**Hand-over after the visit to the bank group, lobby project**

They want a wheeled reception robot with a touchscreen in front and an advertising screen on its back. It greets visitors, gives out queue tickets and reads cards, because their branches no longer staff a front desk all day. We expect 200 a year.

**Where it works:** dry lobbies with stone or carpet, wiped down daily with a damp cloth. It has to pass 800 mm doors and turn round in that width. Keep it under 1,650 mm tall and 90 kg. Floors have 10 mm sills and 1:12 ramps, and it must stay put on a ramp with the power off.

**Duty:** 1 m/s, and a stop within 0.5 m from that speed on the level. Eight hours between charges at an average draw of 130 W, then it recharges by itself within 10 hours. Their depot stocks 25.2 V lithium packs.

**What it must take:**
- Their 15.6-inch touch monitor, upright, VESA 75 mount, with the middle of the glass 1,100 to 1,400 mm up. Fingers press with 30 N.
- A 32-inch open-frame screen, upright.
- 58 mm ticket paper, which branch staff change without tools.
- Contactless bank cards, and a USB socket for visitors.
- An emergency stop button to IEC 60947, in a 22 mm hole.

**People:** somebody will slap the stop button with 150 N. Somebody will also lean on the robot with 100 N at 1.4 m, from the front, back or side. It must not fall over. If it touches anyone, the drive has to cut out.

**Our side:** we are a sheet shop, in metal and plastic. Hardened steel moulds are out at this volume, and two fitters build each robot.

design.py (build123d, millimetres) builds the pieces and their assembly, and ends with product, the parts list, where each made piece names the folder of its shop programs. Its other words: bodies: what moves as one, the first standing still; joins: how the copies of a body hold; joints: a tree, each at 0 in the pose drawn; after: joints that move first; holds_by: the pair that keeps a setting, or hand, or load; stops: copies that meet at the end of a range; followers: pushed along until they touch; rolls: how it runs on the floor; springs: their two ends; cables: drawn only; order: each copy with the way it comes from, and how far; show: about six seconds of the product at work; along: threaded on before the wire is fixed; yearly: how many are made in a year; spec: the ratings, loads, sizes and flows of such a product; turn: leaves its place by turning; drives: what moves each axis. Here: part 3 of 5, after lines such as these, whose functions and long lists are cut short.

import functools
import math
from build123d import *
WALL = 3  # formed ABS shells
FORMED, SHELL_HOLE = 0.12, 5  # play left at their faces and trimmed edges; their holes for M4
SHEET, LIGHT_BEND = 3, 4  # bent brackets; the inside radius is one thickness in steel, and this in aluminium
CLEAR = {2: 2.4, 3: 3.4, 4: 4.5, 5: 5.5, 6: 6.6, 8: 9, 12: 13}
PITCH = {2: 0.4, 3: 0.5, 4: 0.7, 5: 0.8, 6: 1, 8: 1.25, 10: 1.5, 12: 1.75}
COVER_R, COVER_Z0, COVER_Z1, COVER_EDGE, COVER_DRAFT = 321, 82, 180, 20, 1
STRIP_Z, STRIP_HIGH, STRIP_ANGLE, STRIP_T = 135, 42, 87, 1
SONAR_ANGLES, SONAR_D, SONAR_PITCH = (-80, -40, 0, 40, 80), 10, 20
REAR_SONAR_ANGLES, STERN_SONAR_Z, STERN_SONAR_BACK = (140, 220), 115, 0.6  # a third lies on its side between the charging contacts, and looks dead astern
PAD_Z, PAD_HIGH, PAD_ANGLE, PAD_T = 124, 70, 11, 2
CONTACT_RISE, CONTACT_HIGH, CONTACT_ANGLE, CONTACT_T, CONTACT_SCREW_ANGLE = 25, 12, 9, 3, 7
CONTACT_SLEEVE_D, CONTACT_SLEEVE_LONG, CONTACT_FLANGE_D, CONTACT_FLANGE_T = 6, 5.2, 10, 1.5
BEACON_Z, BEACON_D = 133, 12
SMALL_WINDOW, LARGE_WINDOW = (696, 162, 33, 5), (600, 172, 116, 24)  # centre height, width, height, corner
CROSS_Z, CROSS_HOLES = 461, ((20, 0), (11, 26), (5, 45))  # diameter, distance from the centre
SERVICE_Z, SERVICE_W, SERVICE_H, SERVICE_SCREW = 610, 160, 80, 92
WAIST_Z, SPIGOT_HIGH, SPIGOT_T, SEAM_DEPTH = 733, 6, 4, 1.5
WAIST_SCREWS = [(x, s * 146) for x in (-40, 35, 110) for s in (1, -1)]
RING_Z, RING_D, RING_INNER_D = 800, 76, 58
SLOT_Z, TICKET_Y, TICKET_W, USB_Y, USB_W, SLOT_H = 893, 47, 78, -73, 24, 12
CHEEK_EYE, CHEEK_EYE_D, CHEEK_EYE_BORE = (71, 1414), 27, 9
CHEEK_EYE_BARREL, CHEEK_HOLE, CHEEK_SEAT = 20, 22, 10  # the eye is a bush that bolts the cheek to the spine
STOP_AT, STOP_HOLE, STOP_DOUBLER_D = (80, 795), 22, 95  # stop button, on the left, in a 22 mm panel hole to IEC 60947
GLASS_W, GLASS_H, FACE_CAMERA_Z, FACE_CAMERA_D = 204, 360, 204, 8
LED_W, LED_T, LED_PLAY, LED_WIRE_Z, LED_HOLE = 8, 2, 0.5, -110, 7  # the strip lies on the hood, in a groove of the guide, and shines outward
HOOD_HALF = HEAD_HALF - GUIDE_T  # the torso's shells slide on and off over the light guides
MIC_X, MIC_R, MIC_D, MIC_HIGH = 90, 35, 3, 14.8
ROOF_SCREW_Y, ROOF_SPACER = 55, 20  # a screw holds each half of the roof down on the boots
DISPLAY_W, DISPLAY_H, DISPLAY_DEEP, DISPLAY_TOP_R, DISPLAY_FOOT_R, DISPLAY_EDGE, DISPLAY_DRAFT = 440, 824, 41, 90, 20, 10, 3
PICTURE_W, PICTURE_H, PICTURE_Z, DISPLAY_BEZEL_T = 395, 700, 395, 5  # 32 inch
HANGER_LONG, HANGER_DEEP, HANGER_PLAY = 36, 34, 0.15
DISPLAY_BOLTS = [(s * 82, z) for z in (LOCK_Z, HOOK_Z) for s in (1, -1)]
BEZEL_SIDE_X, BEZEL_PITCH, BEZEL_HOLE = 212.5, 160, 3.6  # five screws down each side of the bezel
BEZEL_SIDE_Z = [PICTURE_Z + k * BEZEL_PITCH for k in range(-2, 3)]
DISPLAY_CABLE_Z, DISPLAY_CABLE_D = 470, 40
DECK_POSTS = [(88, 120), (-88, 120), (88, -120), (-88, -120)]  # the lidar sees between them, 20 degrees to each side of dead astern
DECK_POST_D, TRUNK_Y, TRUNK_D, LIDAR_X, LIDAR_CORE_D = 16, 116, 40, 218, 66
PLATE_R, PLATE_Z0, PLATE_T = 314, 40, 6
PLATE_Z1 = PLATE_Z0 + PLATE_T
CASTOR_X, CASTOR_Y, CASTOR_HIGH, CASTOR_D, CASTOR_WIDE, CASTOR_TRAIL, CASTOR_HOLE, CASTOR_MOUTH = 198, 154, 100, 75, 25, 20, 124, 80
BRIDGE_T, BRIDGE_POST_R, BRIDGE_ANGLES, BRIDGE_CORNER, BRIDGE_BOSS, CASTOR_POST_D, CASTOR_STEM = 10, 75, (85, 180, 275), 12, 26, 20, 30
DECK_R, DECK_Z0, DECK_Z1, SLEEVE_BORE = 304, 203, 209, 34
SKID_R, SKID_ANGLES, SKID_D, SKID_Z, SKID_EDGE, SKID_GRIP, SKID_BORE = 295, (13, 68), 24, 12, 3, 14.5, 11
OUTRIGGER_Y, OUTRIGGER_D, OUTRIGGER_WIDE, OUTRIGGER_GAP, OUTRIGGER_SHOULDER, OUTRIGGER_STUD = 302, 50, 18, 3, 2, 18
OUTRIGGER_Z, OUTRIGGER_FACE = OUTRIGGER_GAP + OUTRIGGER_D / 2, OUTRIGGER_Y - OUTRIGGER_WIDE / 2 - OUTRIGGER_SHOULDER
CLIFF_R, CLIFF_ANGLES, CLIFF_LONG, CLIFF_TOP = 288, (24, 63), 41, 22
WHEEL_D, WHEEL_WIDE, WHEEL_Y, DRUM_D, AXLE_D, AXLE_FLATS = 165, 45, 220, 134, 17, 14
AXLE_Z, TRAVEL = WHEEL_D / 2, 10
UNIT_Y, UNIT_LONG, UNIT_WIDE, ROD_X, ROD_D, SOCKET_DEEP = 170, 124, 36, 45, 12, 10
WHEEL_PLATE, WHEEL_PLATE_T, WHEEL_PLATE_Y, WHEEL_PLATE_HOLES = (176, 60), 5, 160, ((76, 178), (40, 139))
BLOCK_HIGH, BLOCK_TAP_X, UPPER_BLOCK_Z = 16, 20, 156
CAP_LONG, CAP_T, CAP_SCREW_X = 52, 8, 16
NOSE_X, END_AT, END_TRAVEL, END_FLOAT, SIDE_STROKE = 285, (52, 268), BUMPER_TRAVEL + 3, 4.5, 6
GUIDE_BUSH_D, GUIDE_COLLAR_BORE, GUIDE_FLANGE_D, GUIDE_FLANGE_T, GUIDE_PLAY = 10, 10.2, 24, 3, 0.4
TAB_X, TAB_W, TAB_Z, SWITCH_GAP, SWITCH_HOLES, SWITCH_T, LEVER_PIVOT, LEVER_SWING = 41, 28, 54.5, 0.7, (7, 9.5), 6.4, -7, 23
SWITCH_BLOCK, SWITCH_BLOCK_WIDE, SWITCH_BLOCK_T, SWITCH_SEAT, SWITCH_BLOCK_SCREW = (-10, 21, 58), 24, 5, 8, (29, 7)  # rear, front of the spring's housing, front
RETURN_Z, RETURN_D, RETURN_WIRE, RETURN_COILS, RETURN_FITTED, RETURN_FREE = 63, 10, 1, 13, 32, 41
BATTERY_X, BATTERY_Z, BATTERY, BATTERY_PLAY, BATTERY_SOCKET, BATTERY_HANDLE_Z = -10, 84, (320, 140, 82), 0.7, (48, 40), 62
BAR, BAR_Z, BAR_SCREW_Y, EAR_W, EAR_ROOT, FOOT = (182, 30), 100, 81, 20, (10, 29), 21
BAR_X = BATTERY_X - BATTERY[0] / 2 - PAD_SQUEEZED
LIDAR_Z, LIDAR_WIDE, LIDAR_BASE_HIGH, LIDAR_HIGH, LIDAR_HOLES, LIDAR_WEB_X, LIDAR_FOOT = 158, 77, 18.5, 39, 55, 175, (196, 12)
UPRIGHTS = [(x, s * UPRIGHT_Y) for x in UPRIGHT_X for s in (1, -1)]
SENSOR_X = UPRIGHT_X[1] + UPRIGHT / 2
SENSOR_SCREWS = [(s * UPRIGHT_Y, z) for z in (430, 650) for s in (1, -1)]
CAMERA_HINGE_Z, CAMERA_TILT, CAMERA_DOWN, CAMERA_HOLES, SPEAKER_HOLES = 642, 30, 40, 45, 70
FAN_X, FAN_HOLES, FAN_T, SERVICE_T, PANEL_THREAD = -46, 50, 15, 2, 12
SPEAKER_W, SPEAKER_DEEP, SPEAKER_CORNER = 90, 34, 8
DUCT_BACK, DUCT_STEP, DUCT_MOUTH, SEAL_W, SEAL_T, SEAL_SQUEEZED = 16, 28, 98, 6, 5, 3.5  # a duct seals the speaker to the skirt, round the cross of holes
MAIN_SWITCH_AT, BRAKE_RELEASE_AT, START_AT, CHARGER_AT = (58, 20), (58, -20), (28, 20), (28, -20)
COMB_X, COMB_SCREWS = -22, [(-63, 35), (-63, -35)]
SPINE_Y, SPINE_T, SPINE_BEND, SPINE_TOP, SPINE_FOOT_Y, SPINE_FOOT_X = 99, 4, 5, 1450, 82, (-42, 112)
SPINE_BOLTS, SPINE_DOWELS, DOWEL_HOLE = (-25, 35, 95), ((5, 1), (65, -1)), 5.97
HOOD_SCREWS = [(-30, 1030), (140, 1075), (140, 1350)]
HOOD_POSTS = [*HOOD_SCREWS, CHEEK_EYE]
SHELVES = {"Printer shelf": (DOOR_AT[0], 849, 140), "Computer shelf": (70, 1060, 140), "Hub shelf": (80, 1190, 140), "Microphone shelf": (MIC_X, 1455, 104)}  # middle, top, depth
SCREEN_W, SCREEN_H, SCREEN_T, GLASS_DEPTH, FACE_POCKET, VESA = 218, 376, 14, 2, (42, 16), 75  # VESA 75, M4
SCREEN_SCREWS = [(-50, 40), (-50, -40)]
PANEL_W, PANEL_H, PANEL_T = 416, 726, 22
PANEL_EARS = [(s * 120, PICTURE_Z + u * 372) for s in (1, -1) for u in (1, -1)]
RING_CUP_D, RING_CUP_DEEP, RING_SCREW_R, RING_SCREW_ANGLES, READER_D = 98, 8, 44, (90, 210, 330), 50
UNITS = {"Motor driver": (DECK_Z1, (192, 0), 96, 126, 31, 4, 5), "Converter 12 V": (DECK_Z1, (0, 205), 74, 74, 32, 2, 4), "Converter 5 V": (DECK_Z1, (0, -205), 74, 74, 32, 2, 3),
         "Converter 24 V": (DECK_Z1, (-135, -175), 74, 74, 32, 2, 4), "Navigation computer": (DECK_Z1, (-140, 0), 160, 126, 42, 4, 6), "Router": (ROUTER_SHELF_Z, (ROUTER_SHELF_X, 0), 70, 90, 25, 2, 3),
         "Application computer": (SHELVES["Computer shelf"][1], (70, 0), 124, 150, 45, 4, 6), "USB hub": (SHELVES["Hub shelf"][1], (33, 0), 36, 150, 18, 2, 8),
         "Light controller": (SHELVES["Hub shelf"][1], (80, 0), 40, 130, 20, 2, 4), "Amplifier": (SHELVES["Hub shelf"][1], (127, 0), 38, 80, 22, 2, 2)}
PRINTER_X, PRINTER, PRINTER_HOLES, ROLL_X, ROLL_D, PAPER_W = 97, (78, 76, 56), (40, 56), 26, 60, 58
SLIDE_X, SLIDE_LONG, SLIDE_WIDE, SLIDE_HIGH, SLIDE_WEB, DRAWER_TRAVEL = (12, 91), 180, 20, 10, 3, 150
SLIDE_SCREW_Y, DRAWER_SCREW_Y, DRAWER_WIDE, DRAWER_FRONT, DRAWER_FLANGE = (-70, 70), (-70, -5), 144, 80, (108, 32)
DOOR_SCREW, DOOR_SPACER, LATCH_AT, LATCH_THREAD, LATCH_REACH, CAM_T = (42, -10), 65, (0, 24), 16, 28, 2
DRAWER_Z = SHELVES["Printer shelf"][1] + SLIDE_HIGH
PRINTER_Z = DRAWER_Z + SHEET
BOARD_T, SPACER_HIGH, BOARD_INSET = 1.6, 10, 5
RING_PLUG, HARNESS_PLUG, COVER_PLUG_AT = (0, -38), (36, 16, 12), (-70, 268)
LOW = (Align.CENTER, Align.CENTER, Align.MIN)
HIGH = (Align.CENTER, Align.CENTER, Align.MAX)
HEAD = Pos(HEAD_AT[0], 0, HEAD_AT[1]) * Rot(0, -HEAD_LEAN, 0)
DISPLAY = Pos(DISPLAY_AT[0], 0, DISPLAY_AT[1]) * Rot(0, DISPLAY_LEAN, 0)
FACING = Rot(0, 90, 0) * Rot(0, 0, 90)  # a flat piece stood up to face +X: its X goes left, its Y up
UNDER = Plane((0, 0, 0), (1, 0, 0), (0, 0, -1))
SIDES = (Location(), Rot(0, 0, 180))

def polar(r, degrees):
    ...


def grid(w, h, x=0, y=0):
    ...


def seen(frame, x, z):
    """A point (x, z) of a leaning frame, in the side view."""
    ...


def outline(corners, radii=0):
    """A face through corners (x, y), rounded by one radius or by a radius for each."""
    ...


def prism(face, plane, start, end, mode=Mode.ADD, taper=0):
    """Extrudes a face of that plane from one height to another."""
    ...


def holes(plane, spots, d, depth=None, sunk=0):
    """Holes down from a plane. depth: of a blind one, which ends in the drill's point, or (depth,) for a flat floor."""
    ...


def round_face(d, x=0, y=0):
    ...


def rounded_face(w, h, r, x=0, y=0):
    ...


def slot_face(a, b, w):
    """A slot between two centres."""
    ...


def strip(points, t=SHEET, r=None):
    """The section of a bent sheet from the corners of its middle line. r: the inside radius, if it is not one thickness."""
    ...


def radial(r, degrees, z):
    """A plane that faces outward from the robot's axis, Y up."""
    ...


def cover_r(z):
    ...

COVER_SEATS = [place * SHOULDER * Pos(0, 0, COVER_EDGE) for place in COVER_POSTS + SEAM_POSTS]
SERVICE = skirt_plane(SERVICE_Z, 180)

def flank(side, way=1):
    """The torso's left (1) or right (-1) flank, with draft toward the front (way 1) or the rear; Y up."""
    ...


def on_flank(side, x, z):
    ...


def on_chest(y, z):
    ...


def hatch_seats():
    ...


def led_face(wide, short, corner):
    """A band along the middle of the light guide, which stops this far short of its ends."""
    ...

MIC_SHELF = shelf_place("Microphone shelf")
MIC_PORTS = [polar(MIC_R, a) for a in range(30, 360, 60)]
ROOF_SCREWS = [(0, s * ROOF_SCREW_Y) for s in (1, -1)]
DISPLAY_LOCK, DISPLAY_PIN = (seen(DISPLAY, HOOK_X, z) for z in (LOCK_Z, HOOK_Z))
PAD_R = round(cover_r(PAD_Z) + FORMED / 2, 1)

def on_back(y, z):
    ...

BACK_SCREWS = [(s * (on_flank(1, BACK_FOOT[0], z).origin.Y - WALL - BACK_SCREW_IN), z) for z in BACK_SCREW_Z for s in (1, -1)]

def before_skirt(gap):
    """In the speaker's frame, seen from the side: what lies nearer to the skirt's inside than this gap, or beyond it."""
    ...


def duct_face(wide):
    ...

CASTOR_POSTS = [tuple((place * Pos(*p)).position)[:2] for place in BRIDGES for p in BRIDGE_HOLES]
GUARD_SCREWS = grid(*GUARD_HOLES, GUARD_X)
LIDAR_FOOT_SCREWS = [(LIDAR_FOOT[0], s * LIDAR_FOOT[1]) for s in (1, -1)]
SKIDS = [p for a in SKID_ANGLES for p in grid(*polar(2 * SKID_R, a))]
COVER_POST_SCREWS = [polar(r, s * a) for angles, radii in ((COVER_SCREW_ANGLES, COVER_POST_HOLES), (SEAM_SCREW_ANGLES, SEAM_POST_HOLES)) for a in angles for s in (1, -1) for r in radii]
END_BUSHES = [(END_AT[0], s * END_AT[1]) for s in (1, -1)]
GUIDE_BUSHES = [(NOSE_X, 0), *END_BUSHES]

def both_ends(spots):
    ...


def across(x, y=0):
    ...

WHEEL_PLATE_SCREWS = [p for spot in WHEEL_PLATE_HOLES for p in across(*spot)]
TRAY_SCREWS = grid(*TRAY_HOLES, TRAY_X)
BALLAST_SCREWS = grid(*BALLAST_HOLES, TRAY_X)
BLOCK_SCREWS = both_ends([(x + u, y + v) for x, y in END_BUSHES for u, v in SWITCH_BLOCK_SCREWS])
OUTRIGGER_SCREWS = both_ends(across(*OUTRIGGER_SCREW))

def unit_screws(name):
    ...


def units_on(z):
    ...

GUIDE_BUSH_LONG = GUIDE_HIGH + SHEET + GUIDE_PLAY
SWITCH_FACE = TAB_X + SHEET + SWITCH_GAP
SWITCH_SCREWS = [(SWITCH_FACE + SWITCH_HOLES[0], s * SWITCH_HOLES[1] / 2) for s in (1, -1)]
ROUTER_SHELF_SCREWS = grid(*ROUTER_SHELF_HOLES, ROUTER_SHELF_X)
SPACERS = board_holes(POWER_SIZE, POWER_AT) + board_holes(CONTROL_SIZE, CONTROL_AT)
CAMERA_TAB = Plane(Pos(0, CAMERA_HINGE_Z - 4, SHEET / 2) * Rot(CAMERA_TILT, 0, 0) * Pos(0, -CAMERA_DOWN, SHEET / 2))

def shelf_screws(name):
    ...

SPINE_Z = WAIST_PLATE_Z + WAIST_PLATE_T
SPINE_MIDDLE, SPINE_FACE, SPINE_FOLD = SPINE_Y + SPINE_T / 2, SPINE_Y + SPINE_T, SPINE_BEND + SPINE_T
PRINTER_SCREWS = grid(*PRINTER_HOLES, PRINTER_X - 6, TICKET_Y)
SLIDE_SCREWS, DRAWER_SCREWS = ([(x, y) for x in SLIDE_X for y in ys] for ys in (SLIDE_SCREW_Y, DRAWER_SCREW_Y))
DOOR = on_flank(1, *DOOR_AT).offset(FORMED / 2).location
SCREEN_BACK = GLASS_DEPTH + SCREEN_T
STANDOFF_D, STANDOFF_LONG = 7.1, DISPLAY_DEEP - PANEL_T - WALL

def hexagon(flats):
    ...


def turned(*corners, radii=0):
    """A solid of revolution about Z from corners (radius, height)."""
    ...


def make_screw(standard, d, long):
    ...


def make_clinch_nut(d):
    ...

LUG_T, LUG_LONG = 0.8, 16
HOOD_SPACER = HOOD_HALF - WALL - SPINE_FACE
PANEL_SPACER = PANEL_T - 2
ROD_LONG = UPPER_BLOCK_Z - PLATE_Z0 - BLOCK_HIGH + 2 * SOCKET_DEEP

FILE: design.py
def make_hub_rotor():  # drum with its magnets and both covers
    r, half = DRUM_D / 2, WHEEL_WIDE / 2
    return turned((0, half + 0.5), (15, half + 0.5), (15, 22), (17.5, 22), (17.5, 12), (23, 12), (23, 16), (60, 16), (60, 11), (55.6, 11), (55.6, -11), (60, -11), (60, -16), (23, -16), (23, -12), (17.5, -12), (17.5, -22), (15, -22),
                  (15, -half - 1.5), (24, -half - 1.5), (28, -20), (r - 5, -20), (r - 5, -half), (r, -half), (r, half), (r - 5, half), (r - 5, 20), (28, 20), (22, half + 3), (0, half + 3))


def make_tyre():
    return turned((DRUM_D / 2, -WHEEL_WIDE / 2), (WHEEL_D / 2, -WHEEL_WIDE / 2), (WHEEL_D / 2, WHEEL_WIDE / 2), (DRUM_D / 2, WHEEL_WIDE / 2), radii=[0, 9, 9, 0])


def make_castor_stem():
    return turned((0, -17), (10, -17), (10, -14), (6, -14), (6, -6), (22, -6), (22, 0), (6, 0), (6, CASTOR_STEM), (0, CASTOR_STEM))


def make_castor_fork():
    axle, half = (-CASTOR_TRAIL, CASTOR_D / 2 - CASTOR_HIGH), CASTOR_WIDE / 2 + 0.3
    with BuildPart() as fork:
        prism(round_face(48), Plane.XY, -13.95, -6.02)
        for s in (1, -1):
            prism(outline([(-18, -12), (axle[0] - 10, axle[1] - 10), (axle[0] + 8, axle[1] - 10), (18, -12)], [0, 7, 9, 0]), Plane.XZ, *sorted((s * half, s * (half + 2.5))))
        prism(round_face(8, *axle), Plane.XZ, -half - 5, half + 5)
        holes(Plane.XY, [(0, 0)], 12.1, (14,))
    return fork.part


def make_castor_wheel():
    half = CASTOR_WIDE / 2
    return turned((4.05, -half), (12, -half), (14, -5), (27, -5), (29, -half), (CASTOR_D / 2, -half), (CASTOR_D / 2, half), (29, half), (27, 5), (14, 5), (12, half), (4.05, half), radii=[0] * 5 + [6, 6] + [0] * 5)


def make_outrigger_stud():  # Z points outward from its shoulder; the bearing's inner ring is drawn as part of it
    end = OUTRIGGER_SHOULDER + OUTRIGGER_WIDE
    body = turned((0, -OUTRIGGER_STUD), (4, -OUTRIGGER_STUD), (5, 1 - OUTRIGGER_STUD), (5, 0), (9, 0), (9, OUTRIGGER_SHOULDER - 0.05), (6, OUTRIGGER_SHOULDER - 0.05), (6, end - 2.95), (9, end - 2.95), (9, end), (0, end))
    with BuildPart() as stud:
        add(body)
        prism(hexagon(6), Plane.XY, end - 5, end, Mode.SUBTRACT)
    return stud.part


def make_outrigger_wheel():
    start, end = OUTRIGGER_SHOULDER, OUTRIGGER_SHOULDER + OUTRIGGER_WIDE
    return turned((6.05, start), (OUTRIGGER_D / 2, start), (OUTRIGGER_D / 2, end), (12, end), (12, end - 3), (6.05, end - 3), radii=[0, 3, 3, 0, 0, 0])


def make_bump_switch():  # lies flat; its face is at X = 0
    with BuildPart() as switch:
        prism(rounded_face(10.2, 19.8, 0.5, -5.1), Plane.XY, 0, SWITCH_T)
        holes(Plane.XY, [(-SWITCH_HOLES[0], s * SWITCH_HOLES[1] / 2) for s in (1, -1)], CLEAR[2])
    return switch.part


def make_switch_lever():
    with BuildPart() as lever:
        prism(strip([(0.15, LEVER_PIVOT - 2), (0.15, LEVER_PIVOT), (SWITCH_GAP - 0.15, 9)], 0.3), Plane.XY, 1.2, 5.2)
    return lever.part


def make_cliff_sensor():
    with BuildPart() as sensor:
        prism(hexagon(17), Plane.XY, 0, 4)
        prism(round_face(12), Plane.XY, CLIFF_TOP - CLIFF_LONG, CLIFF_TOP)
    return sensor.part


def make_battery():  # handle, power socket and data socket are on its rear face
    rear = -BATTERY[0] / 2
    with BuildPart() as battery:
        prism(rounded_face(80, 110, 12, rear), Plane.XY, BATTERY_HANDLE_Z, BATTERY_HANDLE_Z + 10)
        prism(rounded_face(60, 90, 4, rear), Plane.XY, BATTERY_HANDLE_Z, BATTERY_HANDLE_Z + 10, Mode.SUBTRACT)
        prism(rounded_face(*BATTERY[:2], 8), Plane.XY, 0, BATTERY[2])
        fillet(battery.faces().sort_by(Axis.Z)[-1].edges(), 5)
        for spot in across(*BATTERY_SOCKET):
            prism(rounded_face(18, 14, 2, *spot), Plane.YZ, rear - 4, rear)
    return battery.part


def make_harness_plug():  # both halves, latched; it lies along X on its pad
    with BuildPart() as plug:
        prism(rounded_face(*HARNESS_PLUG[:2], 2), Plane.XY, 0, HARNESS_PLUG[2])
        prism(rounded_face(14, 5, 1), Plane.XY, 0, HARNESS_PLUG[2] + 2)
    return plug.part


def make_lidar_base():
    with BuildPart() as base:
        prism(rounded_face(LIDAR_WIDE, LIDAR_WIDE, 20), Plane.XY, 0, LIDAR_BASE_HIGH)
        chamfer(base.faces().sort_by(Axis.Z)[-1].edges(), 2)
        holes(Plane.XY.offset(LIDAR_BASE_HIGH), [(0, 0)], 20.1, (10,))
        holes(UNDER, grid(LIDAR_HOLES, LIDAR_HOLES), 3, (4,))
    return base.part

def make_lidar_core():
    body = turned((0, LIDAR_BASE_HIGH - 9.98), (10, LIDAR_BASE_HIGH - 9.98), (10, LIDAR_BASE_HIGH + 0.4), (LIDAR_CORE_D / 2, LIDAR_BASE_HIGH + 0.4), (LIDAR_CORE_D / 2, LIDAR_HIGH), (0, LIDAR_HIGH), radii=[0, 0, 0, 0, 1.5, 0])
    with BuildPart() as core:
        add(body)
        holes(Plane.YZ.offset(LIDAR_CORE_D / 2), across(8, LIDAR_HIGH - 8), 9, (3,))
    return core.part


def make_sonar():  # two transducers on a potted board; its shoulder is at Z = 0
    with BuildPart() as sonar:
        prism(rounded_face(14, 36, 3), Plane.XY, -9, 0)
        for s in (1, -1):
            prism(round_face(SONAR_D - 0.3, 0, s * SONAR_PITCH / 2), Plane.XY, 0, 4)
    return sonar.part


def make_beacon_receiver():
    return turned((0, -10), (8, -10), (8, 0), (BEACON_D / 2 - 0.15, 0), (BEACON_D / 2 - 0.15, 7), (0, 7), radii=[0, 0, 0, 0, 2, 0])


def socket_spots(name):
    _, _, long, wide, _, _, count = UNITS[name]
    return [(long / 2 - 12, (k - (count - 1) / 2) * min(24, (wide - 18) / (count - 1))) for k in range(count)]


def make_unit(name):
    _, (x, y), long, wide, high, _, _ = UNITS[name]
    with BuildPart() as unit:
        prism(rounded_face(long, wide + 26, 4), Plane.XY, 0, 2)
        prism(rounded_face(long, wide, 4), Plane.XY, 0, high)
        holes(Plane.XY, [(a - x, b - y) for a, b in unit_screws(name)], CLEAR[4])
        for spot in socket_spots(name):
            prism(rounded_face(10, 13, 1, *spot), Plane.XY, high, high + 4)
        for k in range(int(long - 30) // 10 if high > 30 else 0):
            prism(rounded_face(5, wide - 16, 0, 10 + 10 * k - long / 2), Plane.XY, high - 4, high, Mode.SUBTRACT)
    return unit.part


def camera(wide, high, deep, thread, screws, lenses):
    with BuildPart() as piece:
        prism(rounded_face(wide, high, 8), Plane.XY, 0, deep)
        holes(Plane.XY.offset(deep), [(x, 0) for x in lenses], 12, (1,))
        holes(UNDER, screws, thread, (7,))
    return piece.part


def make_depth_camera():
    return camera(150, 30, 26, 4, across(CAMERA_HOLES), (-38, 0, 38))


def make_floor_camera():
    return camera(90, 25, 25, 3, across(CAMERA_HOLES / 2), (-30, -10, 20))


def make_speaker():
    with BuildPart() as speaker:
        prism(duct_face(SPEAKER_W), Plane.XY, 0, SPEAKER_DEEP)
        with Locations((0, 0, SPEAKER_DEEP)):
            Cone(12, 38, 12, align=HIGH, mode=Mode.SUBTRACT)
        holes(UNDER, grid(SPEAKER_HOLES, SPEAKER_HOLES), 4, (7,))
    return speaker.part


def make_speaker_seal():  # at its free thickness
    start, end = before_skirt(SEAL_SQUEEZED), before_skirt(SEAL_SQUEEZED - SEAL_T)
    with BuildPart() as seal:
        prism(duct_face(DUCT_MOUTH + 2 * SEAL_W), Plane.XY, DUCT_STEP, 80)
        prism(duct_face(DUCT_MOUTH), Plane.XY, DUCT_STEP, 80, Mode.SUBTRACT)
        prism(start, Plane.YZ, -DUCT_MOUTH, DUCT_MOUTH, Mode.INTERSECT)
        prism(end, Plane.YZ, -DUCT_MOUTH, DUCT_MOUTH, Mode.SUBTRACT)
    return seal.part


def make_fan():
    with BuildPart() as fan:
        prism(rounded_face(60, 60, 5), Plane.XY, -FAN_T, 0)
        holes(Plane.XY, [(0, 0)], 57)
        prism(round_face(24), Plane.XY, -FAN_T, -1)
        for a in range(0, 360, 72):
            prism(slot_face(polar(10, a), polar(28, a + 25), 3), Plane.XY, -FAN_T, -4)
        holes(Plane.XY, grid(FAN_HOLES, FAN_HOLES), 3.5)
    return fan.part


def make_main_switch():
    with BuildPart() as switch:
        Box(21, 15, 2, align=LOW)
        Box(19, 12.7, 11, align=HIGH)
        Box(7.8, 4.8, 17.1, align=HIGH)
        prism(outline([(-8.3, 2), (8.3, 2), (8.3, 5.1), (-8.3, 3.1)]), Plane.XZ, -5, 5)
    return switch.part


def make_start_button():
    return turned((0, -16), (PANEL_THREAD / 2, -16), (PANEL_THREAD / 2, 0), (7, 0), (7, 1.5), (4.5, 1.5), (4.5, 3), (0, 3))


def make_brake_release():  # with its key out
    body = turned((0, -16), (PANEL_THREAD / 2, -16), (PANEL_THREAD / 2, 0), (7.5, 0), (7.5, 2), (6.5, 3), (0, 3))
    with BuildPart() as switch:
        add(body)
        prism(rounded_face(1.6, 6, 0), Plane.XY, -6, 3, Mode.SUBTRACT)
    return switch.part


def make_charger_socket():
    return turned((0, -16), (PANEL_THREAD / 2, -16), (PANEL_THREAD / 2, 0), (7.5, 0), (7.5, 2), (6, 2), (6, 6), (4.5, 6), (4.5, -3), (0, -3))


def make_stop_button():
    return turned((0, -42), (10.3, -42), (10.3, -14), (STOP_HOLE / 2, -14), (STOP_HOLE / 2, 0), (15, 0), (15, 8), (9, 8), (9, 14), (20, 14), (20, 22), (12, 26), (0, 27))


def make_card_reader():
    return turned((0, 0), (READER_D / 2, 0), (READER_D / 2, 8), (0, 8))


def make_usb_socket():
    with BuildPart() as socket:
        prism(rounded_face(USB_W - 0.6, SLOT_H - 0.6, 4), Plane.XY, -WALL, 0)
        prism(rounded_face(USB_W + 8, SLOT_H + 6, 3), Plane.XY, -26, -WALL)
        Box(12.5, 5.1, 9, align=HIGH, mode=Mode.SUBTRACT)  # USB type A
    return socket.part


ROLL_Z = ROLL_D / 2 + 5


def make_printer():  # stands on Z = 0 with its mouth toward +X; the paper runs from the cradle into a slot in its top
    (long, wide, high), mouth, middle = PRINTER, SLOT_Z - PRINTER_Z, ROLL_X - PRINTER_X
    with BuildPart() as printer:
        prism(rounded_face(ROLL_D + 8, PAPER_W + 6, 2, middle), Plane.XY, 0, ROLL_Z + 5)
        prism(rounded_face(ROLL_D + 4, PAPER_W + 1, 1, middle), Plane.XY, ROLL_Z - ROLL_D / 2, high, Mode.SUBTRACT)
        prism(rounded_face(long, wide, 4), Plane.XY, 0, high)
        prism(strip([(12 - long / 2, high), (12 - long / 2, mouth), (long / 2, mouth)], 2, 10), Plane.XZ, -PAPER_W / 2 - 1, PAPER_W / 2 + 1, Mode.SUBTRACT)
        holes(UNDER, [(x - PRINTER_X, y - TICKET_Y) for x, y in PRINTER_SCREWS], 4, (7,))
    return printer.part


def make_slide_rail():
    with BuildPart() as rail:
        Box(SLIDE_WIDE, SLIDE_LONG, SLIDE_HIGH - 1, align=LOW)
        prism(rounded_face(SLIDE_WIDE - 4, SLIDE_LONG, 0), Plane.XY, SLIDE_WEB + 1, SLIDE_HIGH, Mode.SUBTRACT)
        holes(Plane.XY, [(0, y) for y in SLIDE_SCREW_Y], 3)
    return rail.part


def make_slide_runner():
    with BuildPart() as runner:
        prism(rounded_face(SLIDE_WIDE - 4.1, SLIDE_LONG, 0), Plane.XY, SLIDE_WEB + 1.05, SLIDE_HIGH)
        holes(Plane.XY, [(0, y) for y in DRAWER_SCREW_Y], 3)
    return runner.part


CAM_Z = -2 * WALL - FORMED  # from the door's face to the inside of the flank


def make_latch_body():
    return turned((4.05, -2 * WALL), (LATCH_THREAD / 2, -2 * WALL), (LATCH_THREAD / 2, 0), (10, 0), (10, 1), (9, 2), (4.05, 2))


def latch_drive(play=0):
    return round_face(8 + play) & rounded_face(6 + play, 10, 0)


def make_latch_knob():
    drive = latch_drive().face()
    with BuildPart() as knob:
        prism(round_face(8), Plane.XY, CAM_Z, 2.05)
        prism(drive, Plane.XY, CAM_Z - CAM_T + 0.2, CAM_Z)
        prism(round_face(15), Plane.XY, 2.05, 5)
        prism(rounded_face(5, 30, 2.4), Plane.XY, 4, 15)
        holes(UNDER.offset(CAM_T - CAM_Z), [(0, 0)], 4, (10,))
    return knob.part


def make_latch_cam():
    drive = latch_drive(0.1).face()
    with BuildPart() as cam:
        prism(slot_face((0, 0), (0, LATCH_REACH - 7), 14), Plane.XY, CAM_Z - CAM_T, CAM_Z)
        prism(drive, Plane.XY, CAM_Z - CAM_T, CAM_Z, Mode.SUBTRACT)
    return cam.part


def make_touchscreen():
    with BuildPart() as screen:
        prism(rounded_face(SCREEN_W, SCREEN_H, 4), Plane.XY, -SCREEN_BACK, -GLASS_DEPTH)
        holes(UNDER.offset(SCREEN_BACK), grid(VESA, VESA), 4, (7,))
        prism(rounded_face(24, 12, 2), Plane.XY, -SCREEN_BACK - 5, -SCREEN_BACK)
    return screen.part


def make_face_camera():
    with BuildPart() as piece:
        prism(rounded_face(FACE_POCKET[0] - 4, FACE_POCKET[1] - 2, 3), Plane.XY, -GLASS_DEPTH - 7, -GLASS_DEPTH)
        prism(round_face(FACE_CAMERA_D - 0.3), Plane.XY, -GLASS_DEPTH, -0.3)
    return piece.part


def make_microphone_ring():
    with BuildPart() as ring:
        Cylinder(MIC_R + 8, MIC_HIGH, align=LOW)
        holes(Plane.XY.offset(MIC_HIGH), MIC_PORTS, MIC_D, (2,))
    return ring.part


def make_led_strip():
    face = led_face(LED_W, 6, 0)
    with BuildPart() as led:
        prism(face, Plane.XY, 0, LED_T)
    return led.part


def make_display_panel():
    with BuildPart() as panel:
        prism(rounded_face(PANEL_W, PANEL_H, 3, 0, PICTURE_Z), Plane.XY, -PANEL_T, 0)
        for x, y in PANEL_EARS:
            prism(rounded_face(24, 16, 3, x, y + math.copysign(2, PICTURE_Z - y)), Plane.XY, -2, 0)
        holes(Plane.XY, PANEL_EARS, CLEAR[4])
        prism(rounded_face(34, 12, 2, 0, DISPLAY_CABLE_Z), Plane.XY, 0, 6)
    return panel.part


# ---------------------------------------------------------------- where the pieces stand

OVER = Rot(180, 0, 0)
AXLE = Pos(0, WHEEL_Y, AXLE_Z) * Rot(-90, 0, 0)
SENSORS = Pos(SENSOR_X, 0, 0) * FACING
SCREEN = HEAD * FACING
REAR = DISPLAY * FACING
RING = on_chest(0, RING_Z).location
RING_BACK = RING * Pos(0, 0, -WALL - RING_CUP_DEEP)
LATCH = DOOR * Pos(*LATCH_AT, WALL)
STOP = on_flank(1, *STOP_AT).offset(FORMED / 2).location
PANEL = SERVICE.location * Pos(0, 0, FORMED)
BOSSES = [*(SERVICE.location * Pos(s * SERVICE_SCREW, 0, -WALL - 0.2) for s in (1, -1)), *(seat.offset(-WALL - 0.25).location for seat in hatch_seats())]
SWITCH_BLOCKS = [side * Pos(x, y, PLATE_Z1) for side in SIDES for x, y in END_BUSHES]
SWITCHES = [place * Pos(SWITCH_FACE, 0, SWITCH_SEAT) * Rot(0, 0, 180) for place in SWITCH_BLOCKS]
RETURNS = [place * Pos(TAB_X, 0, RETURN_Z - PLATE_Z1) * Rot(0, -90, 0) for place in SWITCH_BLOCKS]
BAR_PLACE = Pos(BAR_X, 0, BAR_Z) * FACING
RAILS = [REAR * Pos(0, PICTURE_Z, -WALL) * side for side in SIDES]
SONARS = [*[radial(cover_r(STRIP_Z) - WALL - 0.08, a, STRIP_Z).location * Rot(-COVER_DRAFT, 0, 0) for a in SONAR_ANGLES + REAR_SONAR_ANGLES],
          radial(cover_r(STERN_SONAR_Z) - WALL - STERN_SONAR_BACK, 180, STERN_SONAR_Z).location * Rot(-COVER_DRAFT, 0, 0) * Rot(0, 0, 90)]
OUTRIGGERS = [side * Pos(0, OUTRIGGER_FACE, OUTRIGGER_Z) * Rot(-90, 0, 0) for side in SIDES]
SPEAKER = SENSORS * Pos(0, CROSS_Z, SHEET)
BEZEL_BLOCKS = [REAR * Pos(0, z, -DISPLAY_DEEP - FORMED) * side * Pos(BEZEL_SIDE_X, 0) * OVER for side in SIDES for z in BEZEL_SIDE_Z]
BEACON = radial(cover_r(BEACON_Z) - WALL - 0.1, 180, BEACON_Z).location * Rot(-COVER_DRAFT, 0, 0)
PAD = Rot(0, 0, 180) * Pos(PAD_R, 0, PAD_Z) * Rot(0, -COVER_DRAFT, 0) * Pos(-PAD_R, 0, 0)
CONTACT_SCREWS = [PAD * radial(PAD_R + PAD_T + CONTACT_T, a, z).location for z in (CONTACT_RISE, -CONTACT_RISE) for a in (CONTACT_SCREW_ANGLE, -CONTACT_SCREW_ANGLE)]
CONTACT_SLEEVES = [place * Pos(0, 0, -CONTACT_T) * OVER for place in CONTACT_SCREWS]
LUGS = [place * Pos(0, 0, CONTACT_SLEEVE_LONG + CONTACT_FLANGE_T) for place in CONTACT_SLEEVES[1::2]]
LOCK_NUTS = [place * Pos(0, 0, CONTACT_SLEEVE_LONG + CONTACT_FLANGE_T + LUG_T * (k % 2)) for k, place in enumerate(CONTACT_SLEEVES)]


def at(spots, z, turn=Location(), frame=Location()):
    return [frame * Pos(x, y, z) * turn for x, y in spots]


def in_units(x, z, turn=Location()):
    """Two places in each wheel unit, left first."""
    return [side * Pos(u, UNIT_Y, z) * turn for side in SIDES for u in (x, -x)]


def on_spine(spots, y):
    """Places that face outward, left first."""
    return [Pos(x, s * y, z) * Rot(-90 * s, 0, 0) for s in (1, -1) for x, z in spots]


def block_place(y, z):
    seat, side = on_back(y, z).offset(-WALL - FORMED - SPINE_T), 1 if y > 0 else -1
    return Plane(seat.origin, -seat.z_dir, flank(side).z_dir.cross(seat.z_dir)).location


def unit_place(name):
    return Pos(*UNITS[name][1], UNITS[name][0])


def units_screwed(*names):
    return [place for name in names for place in at(unit_screws(name), UNITS[name][0] + 2)]


BRIGHT = ("Cover screw", "Contact screw")  # plated, on the white cover and in the charging current
# Every machine screw carries a nylon locking patch
SCREWS = {  # standard, thread, length, places
    "Bush screw": ("ISO7380", 5, 40, at(both_ends(GUIDE_BUSHES), PLATE_Z1 + GUIDE_BUSH_LONG + GUIDE_FLANGE_T)),
    "Spring spigot": ("ISO4762", 3, 4, RETURNS),
    "Switch screw": ("TAPPING", 2.2, 13, [place for block in SWITCH_BLOCKS for place in at(SWITCH_SCREWS, SWITCH_SEAT + SWITCH_T, frame=block)]),
    "Switch block screw": ("ISO7380", 4, 10, at(BLOCK_SCREWS, PLATE_Z1 + SWITCH_BLOCK_T)),
    "Skid screw": ("ISO4762", 6, 20, at(SKIDS, PLATE_Z0 - SKID_GRIP, OVER)),
    "Bridge screw": ("ISO4762", 8, 25, at(CASTOR_POSTS, CASTOR_HIGH + BRIDGE_T)),
    "Castor post screw": ("ISO4762", 8, 20, at(CASTOR_POSTS, PLATE_Z0, OVER)),
    "Outrigger screw": ("ISO4762", 6, 20, at(OUTRIGGER_SCREWS, PLATE_Z1)),
    "Lower rod screw": ("ISO10642", 6, 16, in_units(ROD_X, PLATE_Z0, OVER)),
    "Upper rod screw": ("ISO10642", 6, 16, in_units(ROD_X, UPPER_BLOCK_Z + BLOCK_HIGH)),
    "Axle cap screw": ("ISO10642", 6, 20, in_units(CAP_SCREW_X, AXLE_Z - AXLE_FLATS / 2 - CAP_T, OVER)),
    "Rod block screw": ("ISO4762", 6, 16, in_units(BLOCK_TAP_X, PLATE_Z0 - WHEEL_PLATE_T, OVER)),
    "Wheel unit screw": ("ISO4762", 5, 10, at(both_ends(WHEEL_PLATE_SCREWS), PLATE_Z0 - WHEEL_PLATE_T, OVER)),
    "Tray screw": ("ISO4762", 5, 8, at(TRAY_SCREWS, PLATE_Z1 + SHEET)),
    "Bar screw": ("ISO7380", 6, 12, at(across(BAR_SCREW_Y), -SHEET, OVER, BAR_PLACE)),
    "Guard screw": ("ISO4762", 5, 8, at(GUARD_SCREWS, PLATE_Z1 + SHEET)),
    "Lidar screw": ("ISO7380", 3, 6, at(grid(LIDAR_HOLES, LIDAR_HOLES, LIDAR_X), LIDAR_Z - SHEET, OVER)),
    "Lidar bracket screw": ("ISO7380", 4, 12, at(LIDAR_FOOT_SCREWS, PLATE_Z0, OVER)),
    "Deck post screw": ("ISO4762", 6, 16, at(DECK_POSTS, PLATE_Z0, OVER)),
    "Ballast screw": ("ISO4762", 6, 16, at(BALLAST_SCREWS, PLATE_Z0, OVER)),
    "Cover post screw": ("ISO7380", 4, 12, at(COVER_POST_SCREWS, PLATE_Z0, OVER)),
    "Cover screw": ("ISO7380", 4, 10, COVER_SEATS),
    "Contact screw": ("ISO10642", 3, 16, CONTACT_SCREWS),
    "Deck screw": ("ISO10642", 6, 16, at(DECK_POSTS, DECK_Z1)),
    "Upright screw": ("ISO4762", 8, 25, at(UPRIGHTS, DECK_Z0, OVER) + at(UPRIGHTS, SPINE_Z)),
    "Deck unit screw": ("ISO7380", 4, 8, units_screwed(*units_on(DECK_Z1))),
    "Router screw": ("ISO7380", 4, 8, units_screwed("Router")),
    "Router shelf screw": ("ISO7380", 4, 8, at(ROUTER_SHELF_SCREWS, DECK_Z1 + SHEET)),
    "Board screw": ("ISO7380", 3, 6, at(SPACERS, DECK_Z1 + SPACER_HIGH + BOARD_T)),
    "Sensor plate screw": ("ISO7380", 5, 10, at(SENSOR_SCREWS, SHEET, frame=SENSORS)),
    "Depth camera screw": ("ISO7380", 4, 8, at(across(CAMERA_HOLES, SMALL_WINDOW[0]), 0, OVER, SENSORS)),
    "Floor camera screw": ("ISO7380", 3, 8, at(across(CAMERA_HOLES / 2), -SHEET, OVER, SENSORS * CAMERA_TAB.location)),
    "Speaker screw": ("ISO7380", 4, 8, at(grid(SPEAKER_HOLES, SPEAKER_HOLES, 0, CROSS_Z), 0, OVER, SENSORS)),
    "Fan screw": ("ISO7380", 3, 22, at(grid(FAN_HOLES, FAN_HOLES, FAN_X), SERVICE_T, frame=PANEL)),
    "Service screw": ("ISO7380", 4, 12, at(across(SERVICE_SCREW), SERVICE_T, frame=PANEL)),
    "Hatch screw": ("ISO7380", 4, 12, [seat.offset(SERVICE_T + 2.5 * FORMED).location for seat in hatch_seats()]),
    "Comb screw": ("ISO7380", 4, 8, at(COMB_SCREWS, SPINE_Z + WALL)),
    "Waist ring screw": ("ISO7380", 4, 16, at(WAIST_SCREWS, WAIST_Z + FORMED)),
    "Waist bolt": ("ISO4762", 6, 10, at([(x, s * SPINE_FOOT_Y) for s in (1, -1) for x in SPINE_BOLTS], SPINE_Z + SPINE_T)),
    "Shelf screw": ("ISO7380", 4, 10, on_spine([p for name in SHELVES for p in shelf_screws(name)], SPINE_FACE)),
    "Slide screw": ("ISO7380", 3, 6, at(SLIDE_SCREWS, SHELVES["Printer shelf"][1] - SHEET, OVER)),
    "Drawer screw": ("ISO7380", 3, 8, at(DRAWER_SCREWS, PRINTER_Z)),
    "Printer screw": ("ISO7380", 4, 8, at(PRINTER_SCREWS, DRAWER_Z, OVER)),
    "Torso unit screw": ("ISO7380", 4, 8, units_screwed("Application computer", "USB hub", "Light controller", "Amplifier")),
    "Roof screw": ("ISO7380", 4, 10, at(ROOF_SCREWS, ROOF_SPACER + WALL + FORMED, frame=MIC_SHELF)),
    "Screen screw": ("ISO7380", 4, 8, at(grid(VESA, VESA), -SCREEN_BACK - SHEET, OVER, SCREEN)),
    "Screen bracket screw": ("ISO7380", 4, 10, on_spine([seen(HEAD, *p) for p in SCREEN_SCREWS], SPINE_FACE)),
    "Hood screw": ("ISO7380", 4, 10, on_spine(HOOD_SCREWS, HOOD_HALF)),
    "Cheek screw": ("ISO7380", 4, 20, on_spine([CHEEK_EYE], HOOD_HALF + CHEEK_SEAT)),
    "Ring board screw": ("ISO7380", 3, 8, at([polar(RING_SCREW_R, a) for a in RING_SCREW_ANGLES], -BOARD_T, OVER, RING_BACK)),
    "Back screw": ("ISO7380", 4, 16, [on_back(y, z).location for y, z in BACK_SCREWS]),
    "Door screw": ("ISO7380", 4, 10, at(across(*DOOR_SCREW), WALL, frame=DOOR)),
    "Latch screw": ("ISO7380", 4, 8, [LATCH * Pos(0, 0, CAM_Z - CAM_T) * OVER]),
    "Display bolt": ("ISO7380", 6, 14, at(DISPLAY_BOLTS, -WALL - SHEET, OVER, REAR)),
    "Display pin": ("ISO4762", 6, 8, [place * OVER for place in on_spine([DISPLAY_PIN], SPINE_Y)]),
    "Display lock screw": ("ISO7380", 6, 12, on_spine([DISPLAY_LOCK], SPINE_FACE)),
    "Bezel side screw": ("TAPPING", 2.9, 13, [place * Pos(0, 0, DISPLAY_BEZEL_T) for place in BEZEL_BLOCKS]),
    "Bezel screw": ("ISO7380", 4, 12, at(PANEL_EARS, -DISPLAY_DEEP - FORMED - DISPLAY_BEZEL_T, OVER, REAR)),
}


def behind(places, grip):
    """Places on the far face of what these screws pass through."""
    return [place * Pos(0, 0, -grip) * OVER for place in places]


HOOD_SPACERS = on_spine(HOOD_POSTS, SPINE_FACE)
PANEL_SPACERS = at(PANEL_EARS, -WALL - STANDOFF_LONG - 2, OVER, REAR)
DOOR_SPACERS = at(across(*DOOR_SCREW), -DOOR_SPACER, frame=DOOR)
ROOF_SPACERS = at(ROOF_SCREWS, 0, frame=MIC_SHELF)
GUARD_FACE = BATTERY[1] / 2 + BATTERY_PLAY + SHEET
HARNESS_PLUGS = [*on_spine([(63, 122)], GUARD_FACE), Pos(*COVER_PLUG_AT, COVER_Z1 - WALL - FORMED / 2) * OVER, on_spine([(20, 752)], SPINE_FACE)[0]]  # left motor, right motor, rear cover, stop button
CLINCHED = {  # thread, places, and the sheet that each nut is pressed into
    "Lidar bracket nut": (4, behind(SCREWS["Lidar bracket screw"][3], PLATE_T + SHEET), ["Lidar bracket-1"] * 2),
    "Bar nut": (6, behind(SCREWS["Bar screw"][3], 2 * SHEET), ["Battery tray-1"] * 2),
    "Router nut": (4, behind(SCREWS["Router screw"][3], 2 + SHEET), ["Router shelf-1"] * 2),
    "Shelf nut": (4, behind(SCREWS["Shelf screw"][3], SPINE_T + SHEET), [f"{name}-1" for name in SHELVES for _ in shelf_screws(name)] * 2),
    "Torso unit nut": (4, behind(SCREWS["Torso unit screw"][3], 2 + SHEET), ["Computer shelf-1"] * 4 + ["Hub shelf-1"] * 6),
    "Screen bracket nut": (4, behind(SCREWS["Screen bracket screw"][3], SPINE_T + SHEET), ["Screen bracket-1"] * 4),
    "Hood nut": (4, behind(HOOD_SPACERS, SPINE_T), [f"Spine {side}-1" for side in ("left", "right") for _ in HOOD_POSTS]),
    "Display nut": (6, behind(SCREWS["Display bolt"][3], 2 * SHEET + WALL), ["Display bracket-1"] * 2 + ["Display hook-1"] * 2),
    "Display pin nut": (6, behind(SCREWS["Display pin"][3], SPINE_T), ["Spine left-1", "Spine right-1"]),
    "Display lock nut": (6, behind(SCREWS["Display lock screw"][3], SPINE_T + HANGER_PLAY + SHEET), ["Display bracket-1"] * 2),
    "Roof nut": (4, behind(ROOF_SPACERS, SHEET), ["Microphone shelf-1"] * 2),
    "Door nut": (4, behind(DOOR_SPACERS, SHEET), ["Printer tray-1"] * 2),
}
FAN_NUTS = behind(SCREWS["Fan screw"][3], SERVICE_T + FAN_T)
PANEL_NUTS = at([START_AT, CHARGER_AT, BRAKE_RELEASE_AT], 0, OVER, PANEL)


def clinch_nuts(name):
    return copies(make_clinch_nut(CLINCHED[name][0]), CLINCHED[name][1])


def screws(name):
    standard, d, long, places = SCREWS[name]
    return copies(make_screw(standard, d, long), places)


def copies(piece, places):
    return [place * piece for place in places]


# ---------------------------------------------------------------- parts list

WHITE, BLACK, FRAME_GREY, OPAL, SMOKE = "#f2f2ee paint", "#17171a paint", "dark grey paint", "#e4f4ee plastic", "#1c1c22 plastic"
MADE = [  # material, finish, pieces
    ("structural steel S355", FRAME_GREY, ["Base plate"]),
    ("mild steel S235", FRAME_GREY, ["Wheel plate", "Bumper carrier", "Bumper wall", "Battery guard", "Battery tray", "Battery bar", "Ballast bar", "Lidar bracket", "Router shelf"]),
    ("free-cutting steel 11SMnPb30", "zinc steel", ["Deck post"]),
    ("spring steel", "spring steel", ["Wheel spring", "Return spring"]),
    ("aluminium 6061-T6", "aluminium", ["Rod block", "Wheel carrier", "Axle cap", "Cover post", "Seam post", "Skid", "Castor bridge", "Castor post", "Outrigger block"]),
    ("aluminium 6061-T6", "#55565a paint", ["Cheek eye"]),
    ("aluminium 6063-T6", "aluminium", ["Upright"]),
    ("aluminium 5052-H32", BLACK, ["Deck", "Sensor plate"]),
    ("aluminium 5052-H32", "aluminium", ["Waist plate", "Spine left", "Spine right", "Printer shelf", "Printer tray", "Computer shelf", "Hub shelf", "Microphone shelf", "Screen bracket", "Display frame", "Display hook", "Display bracket"]),
    ("brass C360", "brass", ["Guide bush", "Contact sleeve"]),
    ("acetal (POM)", "black plastic", ["Guide collar"]),
    ("brass C260", "nickel", ["Charging contact"]),
    ("foam", "#2a2a2e plastic", ["Bumper", "Battery pad", "Microphone boot"]),  # integral-skin polyurethane, and EPDM sponge
    ("rubber EPDM", "black rubber", ["Droop ring"]),
    ("PA12", "grey plastic", ["Switch block", "Back tongue", "Ticket chute", "Bezel block", "Speaker duct"]),
    ("ABS", WHITE, ["Front cover", "Rear cover", "Skirt", "Rear hatch", "Torso shell", "Torso back", "Head bezel", "Service panel", "Paper door"]),
    ("ABS", BLACK, ["Hood left", "Hood right", "Display housing"]),
    ("ABS", "#17171a plastic", ["Sonar strip", "Contact pad", "Trunk sleeve", "Window frame", "Waist ring", "Ticket bezel", "Display bezel", "Cable comb"]),
    ("ABS", "#f2f2ee plastic", ["Screw boss", "Shell block", "Ring disc", "Stop doubler"]),
    ("acrylic", SMOKE, ["Small window", "Large window", "Chest eye"]),
    ("acrylic", OPAL, ["Lit ring"]),
    ("acrylic", "#d2f5e2 plastic", ["Light guide", "Light guide left"]),  # opal; the green comes from its LEDs
    ("FR4", "green plastic", ["Power board", "Control board", "Ring board"]),
]


def thread(d, start, end, spots=((0, 0),), male=False, pitch=None):
    return [{"male": male, "d": d, "pitch": pitch or PITCH[d], "from": [x, y, start], "to": [x, y, end]} for x, y in spots]


def bought(what, material, finish, grams, *threads, **more):
    return {"bought": what, "material": material, "finish": finish, "grams": grams, **({"threads": sum(threads, [])} if threads else {}), **more}


HUB_MOTOR = "brushless hub motor 6.5 inch 24 V 150 W, 5 N m rated, 12 N m peak, with 4 N m power-off brake 24 V 5 W, Hall sensors, 1024-line encoder, two 6003 bearings and tyre"
CASTOR = "swivel castor 75 mm, 80 kg, M12 x 30 stem, double ball swivel race, soft polyurethane tyre 75 Shore A"
OUTRIGGER = "stud roller 50 x 18, 80 kg, M10 stud, ball bearing, soft polyurethane tyre 75 Shore A"
MICROSWITCH = "subminiature microswitch with hinge lever, 3 A, normally open and held closed, with leads"
SLIDE = "telescopic ball slide 20 x 10 x 180, 150 travel, 5 kg, with end stops"
QUARTER_TURN = "quarter-turn wing latch M16, with a detent at each end"
LIDAR = "scanning lidar 30 m, 5 V 2.5 W, with its own brushless motor, 600 rpm"
BOUGHT = {
    "Hub stator": bought(HUB_MOTOR, "steel", "steel", 1450),
    "Hub brake": bought(HUB_MOTOR, "steel", "blackened steel", 400),
    "Hub rotor": bought(HUB_MOTOR, "aluminium", "black paint", 1150),
    "Tyre": bought(HUB_MOTOR, "polyurethane", "black rubber", 360),
    "Hub bearing inner": bought(HUB_MOTOR, "steel", "steel", 14),
    "Hub bearing outer": bought(HUB_MOTOR, "steel", "steel", 25),
    "Guide rod": bought("hardened and ground linear shaft 12 g6 x 120, both ends tapped M6", "hardened shaft steel", "steel", 98, thread(6, 0, 15), thread(6, ROD_LONG, ROD_LONG - 15)),
    "Ball bushing": bought("long linear ball bushing LM12LUU", "steel", "steel", 80),
    "Buffer": bought("rubber buffer 20 x 30 with M6 stud", "rubber", "black rubber", 18, thread(6, 0, -15, male=True)),
    "Castor stem": bought(CASTOR, "steel", "zinc steel", 90, thread(12, 0, CASTOR_STEM, male=True)),

    "Castor fork": bought(CASTOR, "steel", "zinc steel", 150),
    "Castor wheel": bought(CASTOR, "polyurethane", "grey plastic", 100),
    "Castor nut": {"bought": "ISO7040 M12"},
    "Outrigger stud": bought(OUTRIGGER, "steel", "zinc steel", 35, thread(10, 0, -OUTRIGGER_STUD, male=True)),
    "Outrigger wheel": bought(OUTRIGGER, "polyurethane", "grey plastic", 55),
    "Bump switch": bought(MICROSWITCH, "PBT", "black plastic", 2),
    "Switch lever": bought(MICROSWITCH, "stainless spring steel 301", "steel", 0.2),
    "Cliff sensor": bought("diffuse photoelectric sensor M12, 5 V 15 mA, with lock nut and lead", "brass", "nickel", 25, thread(12, 0, -PLATE_T, male=True, pitch=1)),
    "Battery": bought("lithium-ion battery 25.2 V 45 Ah with protection board, thermistor, RS-485 charge gauge, handle and XT60 socket, 30 A", "ABS", "#2456a0 plastic", 8000),
    "Harness plug": bought("keyed latching connector pair, power and signal contacts, 20 A, on an adhesive mount", "PA6", "black plastic", 14),
    "Lidar base": bought(LIDAR, "PC", "black plastic", 120, thread(3, 0, 4, grid(LIDAR_HOLES, LIDAR_HOLES))),
    "Lidar core": bought(LIDAR, "PC", "black plastic", 65),
    "Sonar": bought("ultrasonic range sensor 40 kHz, 5 V 15 mA, RS-485, with two keyed sockets", "ABS", "dark grey plastic", 8),
    "Beacon receiver": bought("infrared dock beacon receiver 38 kHz, 5 V 5 mA, with keyed socket", "PC", SMOKE, 4),
    "Contact lock nut": {"bought": "ISO10511 M3"},
    "Ring lug": bought("crimp ring terminal M3 for 2.5 mm2", "copper", "nickel", 1),
    "Motor driver": bought("two-channel brushless motor driver 24 V, 2 x 15 A, 30 A peak, RS-485, with braking stop input", "aluminium", "black paint", 430),
    "Converter 12 V": bought("DC converter 24 V to 12 V 10 A, locked out under 18 V", "aluminium", "aluminium", 280),
    "Converter 5 V": bought("DC converter 24 V to 5 V 5 A, locked out under 18 V", "aluminium", "aluminium", 270),
    "Converter 24 V": bought("DC stabiliser 18 to 36 V in, 24 V 5 A out", "aluminium", "aluminium", 290),
    "Navigation computer": bought("fanless navigation computer 12 V 15 W, with a 5 V 2 A lidar port and a wake-up clock", "aluminium", "dark grey paint", 1000),
    "Router": bought("wireless router 12 V 3 W", "aluminium", "dark grey paint", 190),
    "Application computer": bought("fanless application computer 12 V 18 W, with two video outputs and a wake-up clock", "aluminium", "dark grey paint", 1000),
    "USB hub": bought("industrial USB hub, 6 ports of 2 A, 5 V 0.5 W", "steel", "black paint", 170),
    "Light controller": bought("USB light controller, three outputs, 5 V 1 W", "ABS", "grey plastic", 80),
    "Amplifier": bought("audio amplifier 12 V 10 W", "aluminium", "aluminium", 90),
    "Board spacer": bought("hexagon spacer M3 x 10, male and female", "brass", "brass", 2, thread(3, 0, -5, male=True), thread(3, SPACER_HIGH, SPACER_HIGH - 6)),
    "Hood spacer": bought("hexagon spacer M4 x 12, male and female", "brass", "brass", 4, thread(4, 0, -6, male=True), thread(4, HOOD_SPACER, HOOD_SPACER - 8)),
    "Panel spacer": bought("hexagon spacer M4 x 20, male and female", "brass", "brass", 6, thread(4, 0, -8, male=True), thread(4, PANEL_SPACER, PANEL_SPACER - 8)),
    "Door spacer": bought("hexagon spacer M4 x 65, male and female", "brass", "brass", 22, thread(4, 0, -6, male=True), thread(4, DOOR_SPACER, DOOR_SPACER - 8)),
    "Roof spacer": bought("hexagon spacer M4 x 20, male and female", "brass", "brass", 6, thread(4, 0, -8, male=True), thread(4, ROOF_SPACER, ROOF_SPACER - 8)),
    **{name: {"bought": f"CLINCH M{d}"} for name, (d, _, _) in CLINCHED.items()},
    "Slot nut": bought("slot nut M5 for 8 mm slots, with a spring ball that keeps it where it is put", "steel", "zinc steel", 4, thread(5, 1.5, -4)),
    "Depth camera": bought("structured-light depth camera, USB 5 V 2.4 W", "ABS", "black plastic", 250, thread(4, 0, 7, across(CAMERA_HOLES))),
    "Floor camera": bought("stereo obstacle camera, USB 5 V 1.5 W", "aluminium", "black paint", 75, thread(3, 0, 7, across(CAMERA_HOLES / 2))),
    "Speaker": bought("boxed speaker 4 ohm 10 W, with brass M4 inserts", "ABS", "black plastic", 280, thread(4, 0, 7, grid(SPEAKER_HOLES, SPEAKER_HOLES))),
    "Speaker seal": bought("self-adhesive closed-cell sponge strip 6 x 5, 390 long", "foam", "black rubber", 2),
    "Waist dowel": {"bought": "ISO2338 6x12"},
    "Wheel dowel": {"bought": "ISO2338 6x12"},
    "Upright dowel": {"bought": "ISO2338 8x12"},
    "Boss insert": {"bought": "INSERT M4x8"},
    "Block insert": {"bought": "INSERT M4x8"},
    "Panel standoff": {"bought": "STANDOFF M4x16"},
    "Fan": bought("fan 60 x 15, 24 V 1.5 W", "PBT", "black plastic", 35),  # frame and impeller are drawn as one
    "Fan nut": {"bought": "ISO10511 M3"},
    "Main switch": {"bought": "SWITCH rocker"},  # case and rocker are drawn as one
    "Brake release": bought("momentary key switch 12 mm, springs back to off, key comes out at off only, 24 V 1 A", "zinc", "chrome", 14, thread(PANEL_THREAD, 0, -10, male=True, pitch=1)),  # case and barrel are drawn as one
    "Start button": bought("momentary push button 12 mm, 24 V 3 A", "brass", "nickel", 9, thread(PANEL_THREAD, 0, -10, male=True, pitch=1)),  # case and button are drawn as one
    "Charger socket": bought("keyed charger socket GX12, three poles: plus, minus and drive inhibit, 30 V 5 A", "zinc", "nickel", 8, thread(PANEL_THREAD, 0, -10, male=True, pitch=1)),
    "Panel nut": bought("thin nut M12 x 1", "brass", "nickel", 2, thread(PANEL_THREAD, 0, 2.5, pitch=1)),
    "Slide rail": bought(SLIDE, "steel", "zinc steel", 110, thread(3, 0, SLIDE_WEB + 1, [(0, y) for y in SLIDE_SCREW_Y])),
    "Slide runner": bought(SLIDE, "steel", "zinc steel", 70, thread(3, SLIDE_HIGH, SLIDE_WEB + 1.05, [(0, y) for y in DRAWER_SCREW_Y])),
    "Latch body": bought(QUARTER_TURN, "zinc", "chrome", 10, thread(LATCH_THREAD, 0, -2 * WALL, male=True, pitch=1)),
    "Latch knob": bought(QUARTER_TURN, "zinc", "chrome", 14, thread(4, CAM_Z - CAM_T + 0.2, CAM_Z - CAM_T + 10)),
    "Latch nut": bought("thin nut M16 x 1", "brass", "nickel", 3, thread(LATCH_THREAD, 0, 2.5, pitch=1)),
    "Latch cam": bought("flat cam 28 for quarter-turn latches", "steel", "zinc steel", 6),
    "Printer": bought("58 mm kiosk ticket printer with cutter, paper take-in and drop-in roll cradle, 24 V 36 W, USB", "steel", "grey paint", 520, thread(4, 0, 7, [(x - PRINTER_X, y - TICKET_Y) for x, y in PRINTER_SCREWS])),
    "Paper roll": bought("thermal paper roll 58 x 60", "paper", "white paint", 140, prop=True),
    "Microphone ring": bought("six-microphone array, USB 5 V 1 W", "ABS", "black plastic", 60),
    "Touchscreen": bought("open-frame touch monitor 15.6 inch, USB-C 12 V 9 W, VESA 75", "glass", "#5b4a55 plastic", 1650, thread(4, -SCREEN_BACK, 7 - SCREEN_BACK, grid(VESA, VESA))),
    "Face camera": bought("camera module, USB 5 V 0.8 W", "PC", "black plastic", 8),
    "LED strip": bought("S-bend dotless addressable RGB LED strip 8 mm, 5 V 3 W, self-adhesive", "polyimide", "white plastic", 22),
    "Card reader": bought("contactless card reader 13.56 MHz, USB 5 V 0.5 W", "ABS", "black plastic", 20),
    "USB socket": bought("panel USB socket with lead", "PVC", "black plastic", 18),
    "Stop button": bought("latching emergency stop button 22 mm, two normally closed contacts, 24 V 3 A", "PA6", "#c0281e plastic", 45, thread(STOP_HOLE, 0, -14, male=True, pitch=1)),  # case and mushroom are drawn as one
    "Stop button nut": bought("ring nut M22 x 1", "PA6", "black plastic", 2, thread(STOP_HOLE, 0, 5, pitch=1)),
    "Display panel": bought("open-frame LCD 32 inch, 24 V 40 W, HDMI", "glass", "#101018 plastic", 5800),
}


# ---------------------------------------------------------------- what moves, and how it goes together

UP, DOWN, AHEAD, BEHIND, LEFT, RIGHT = [0, 0, 1], [0, 0, -1], [1, 0, 0], [-1, 0, 0], [0, 1, 0], [0, -1, 0]
WHEEL_SIDES, BUMPER_ENDS = (("left", 1, 1), ("right", 2, -1)), (("front", 1, 1), ("rear", 2, -1))  # name, copy, sign
BUMPER_SWING = round(math.degrees(SIDE_STROKE / 2 / END_AT[1]), 2)  # pushed from the side: one end is home, the other drawn back


def some(name, *numbers):
    return [f"{name}-{n}" for n in numbers]


def every(name, count):
    return some(name, *range(1, count + 1))


def pair(name, n):
    return some(name, 2 * n - 1, 2 * n)


def out_of(place, sign=1):
    return [round(sign * c, 6) + 0.0 for c in Plane(place).z_dir]


def put(names, way=UP, travel=60):
    return {"put": [names] if isinstance(names, str) else names, "from": way, "travel": travel}


def group(name, first, *steps):
    return {"group": name, "steps": [{"put": [first] if isinstance(first, str) else first}, *steps]}


def each(name, places, sign=1, travel=30, numbers=None):
    """Steps for copies that come in along their own axes, one for each direction."""
    ways = {}
    for n in numbers or range(1, len(places) + 1):
        ways.setdefault(tuple(out_of(places[n - 1], sign)), []).append(f"{name}-{n}")
    return [put(names, list(way), travel) for way, names in ways.items()]


def screw_in(name, *numbers):
    return each(name, SCREWS[name][3], 1, SCREWS[name][2] + 4, numbers)


def clinch(sheet):
    """Steps that press a sheet's nuts into it."""
    found = [(name, places, [k + 1 for k, holder in enumerate(holders) if holder == sheet]) for name, (_, places, holders) in CLINCHED.items()]
    return [step for name, places, numbers in found if numbers for step in each(name, places, 1, 6, numbers)]


def boss(n):
    return [group(f"boss {n}", f"Screw boss-{n}", *each("Boss insert", BOSSES, 1, 12, [n])), put(f"@boss {n}", out_of(BOSSES[n - 1], -1), 20)]


def hub_motor(n):
    return [f"Hub stator-{n}", f"Hub brake-{n}", f"Hub rotor-{n}", f"Tyre-{n}", *pair("Hub bearing inner", n), *pair("Hub bearing outer", n)]


def wheel_unit(side, n):
    return [group(f"{side} carrier", f"Wheel carrier-{n}", put(pair("Ball bushing", n), UP, 45), put(hub_motor(n), DOWN, 40), put(f"Axle cap-{n}", DOWN), *screw_in("Axle cap screw", 2 * n - 1, 2 * n)),
            group(f"{side} upper block", f"Rod block-{n + 2}", put(pair("Buffer", n), DOWN, 20)),
            group(f"{side} wheel plate", f"Wheel plate-{n}", put(some("Wheel dowel", *range(4 * n - 3, 4 * n + 1)), UP, 15)),
            group(f"{side} wheel unit", f"Rod block-{n}", put(pair("Guide rod", n)), *screw_in("Lower rod screw", 2 * n - 1, 2 * n), put(pair("Droop ring", n), UP, 115), put(f"@{side} carrier", UP, 120),
                  put(pair("Wheel spring", n)), put(f"@{side} upper block"), *screw_in("Upper rod screw", 2 * n - 1, 2 * n),
                  put(f"@{side} wheel plate", DOWN), *screw_in("Rod block screw", 2 * n - 1, 2 * n)),
            put(f"@{side} wheel unit", DOWN, 180), *screw_in("Wheel unit screw", *range(4 * n - 3, 4 * n + 1))]
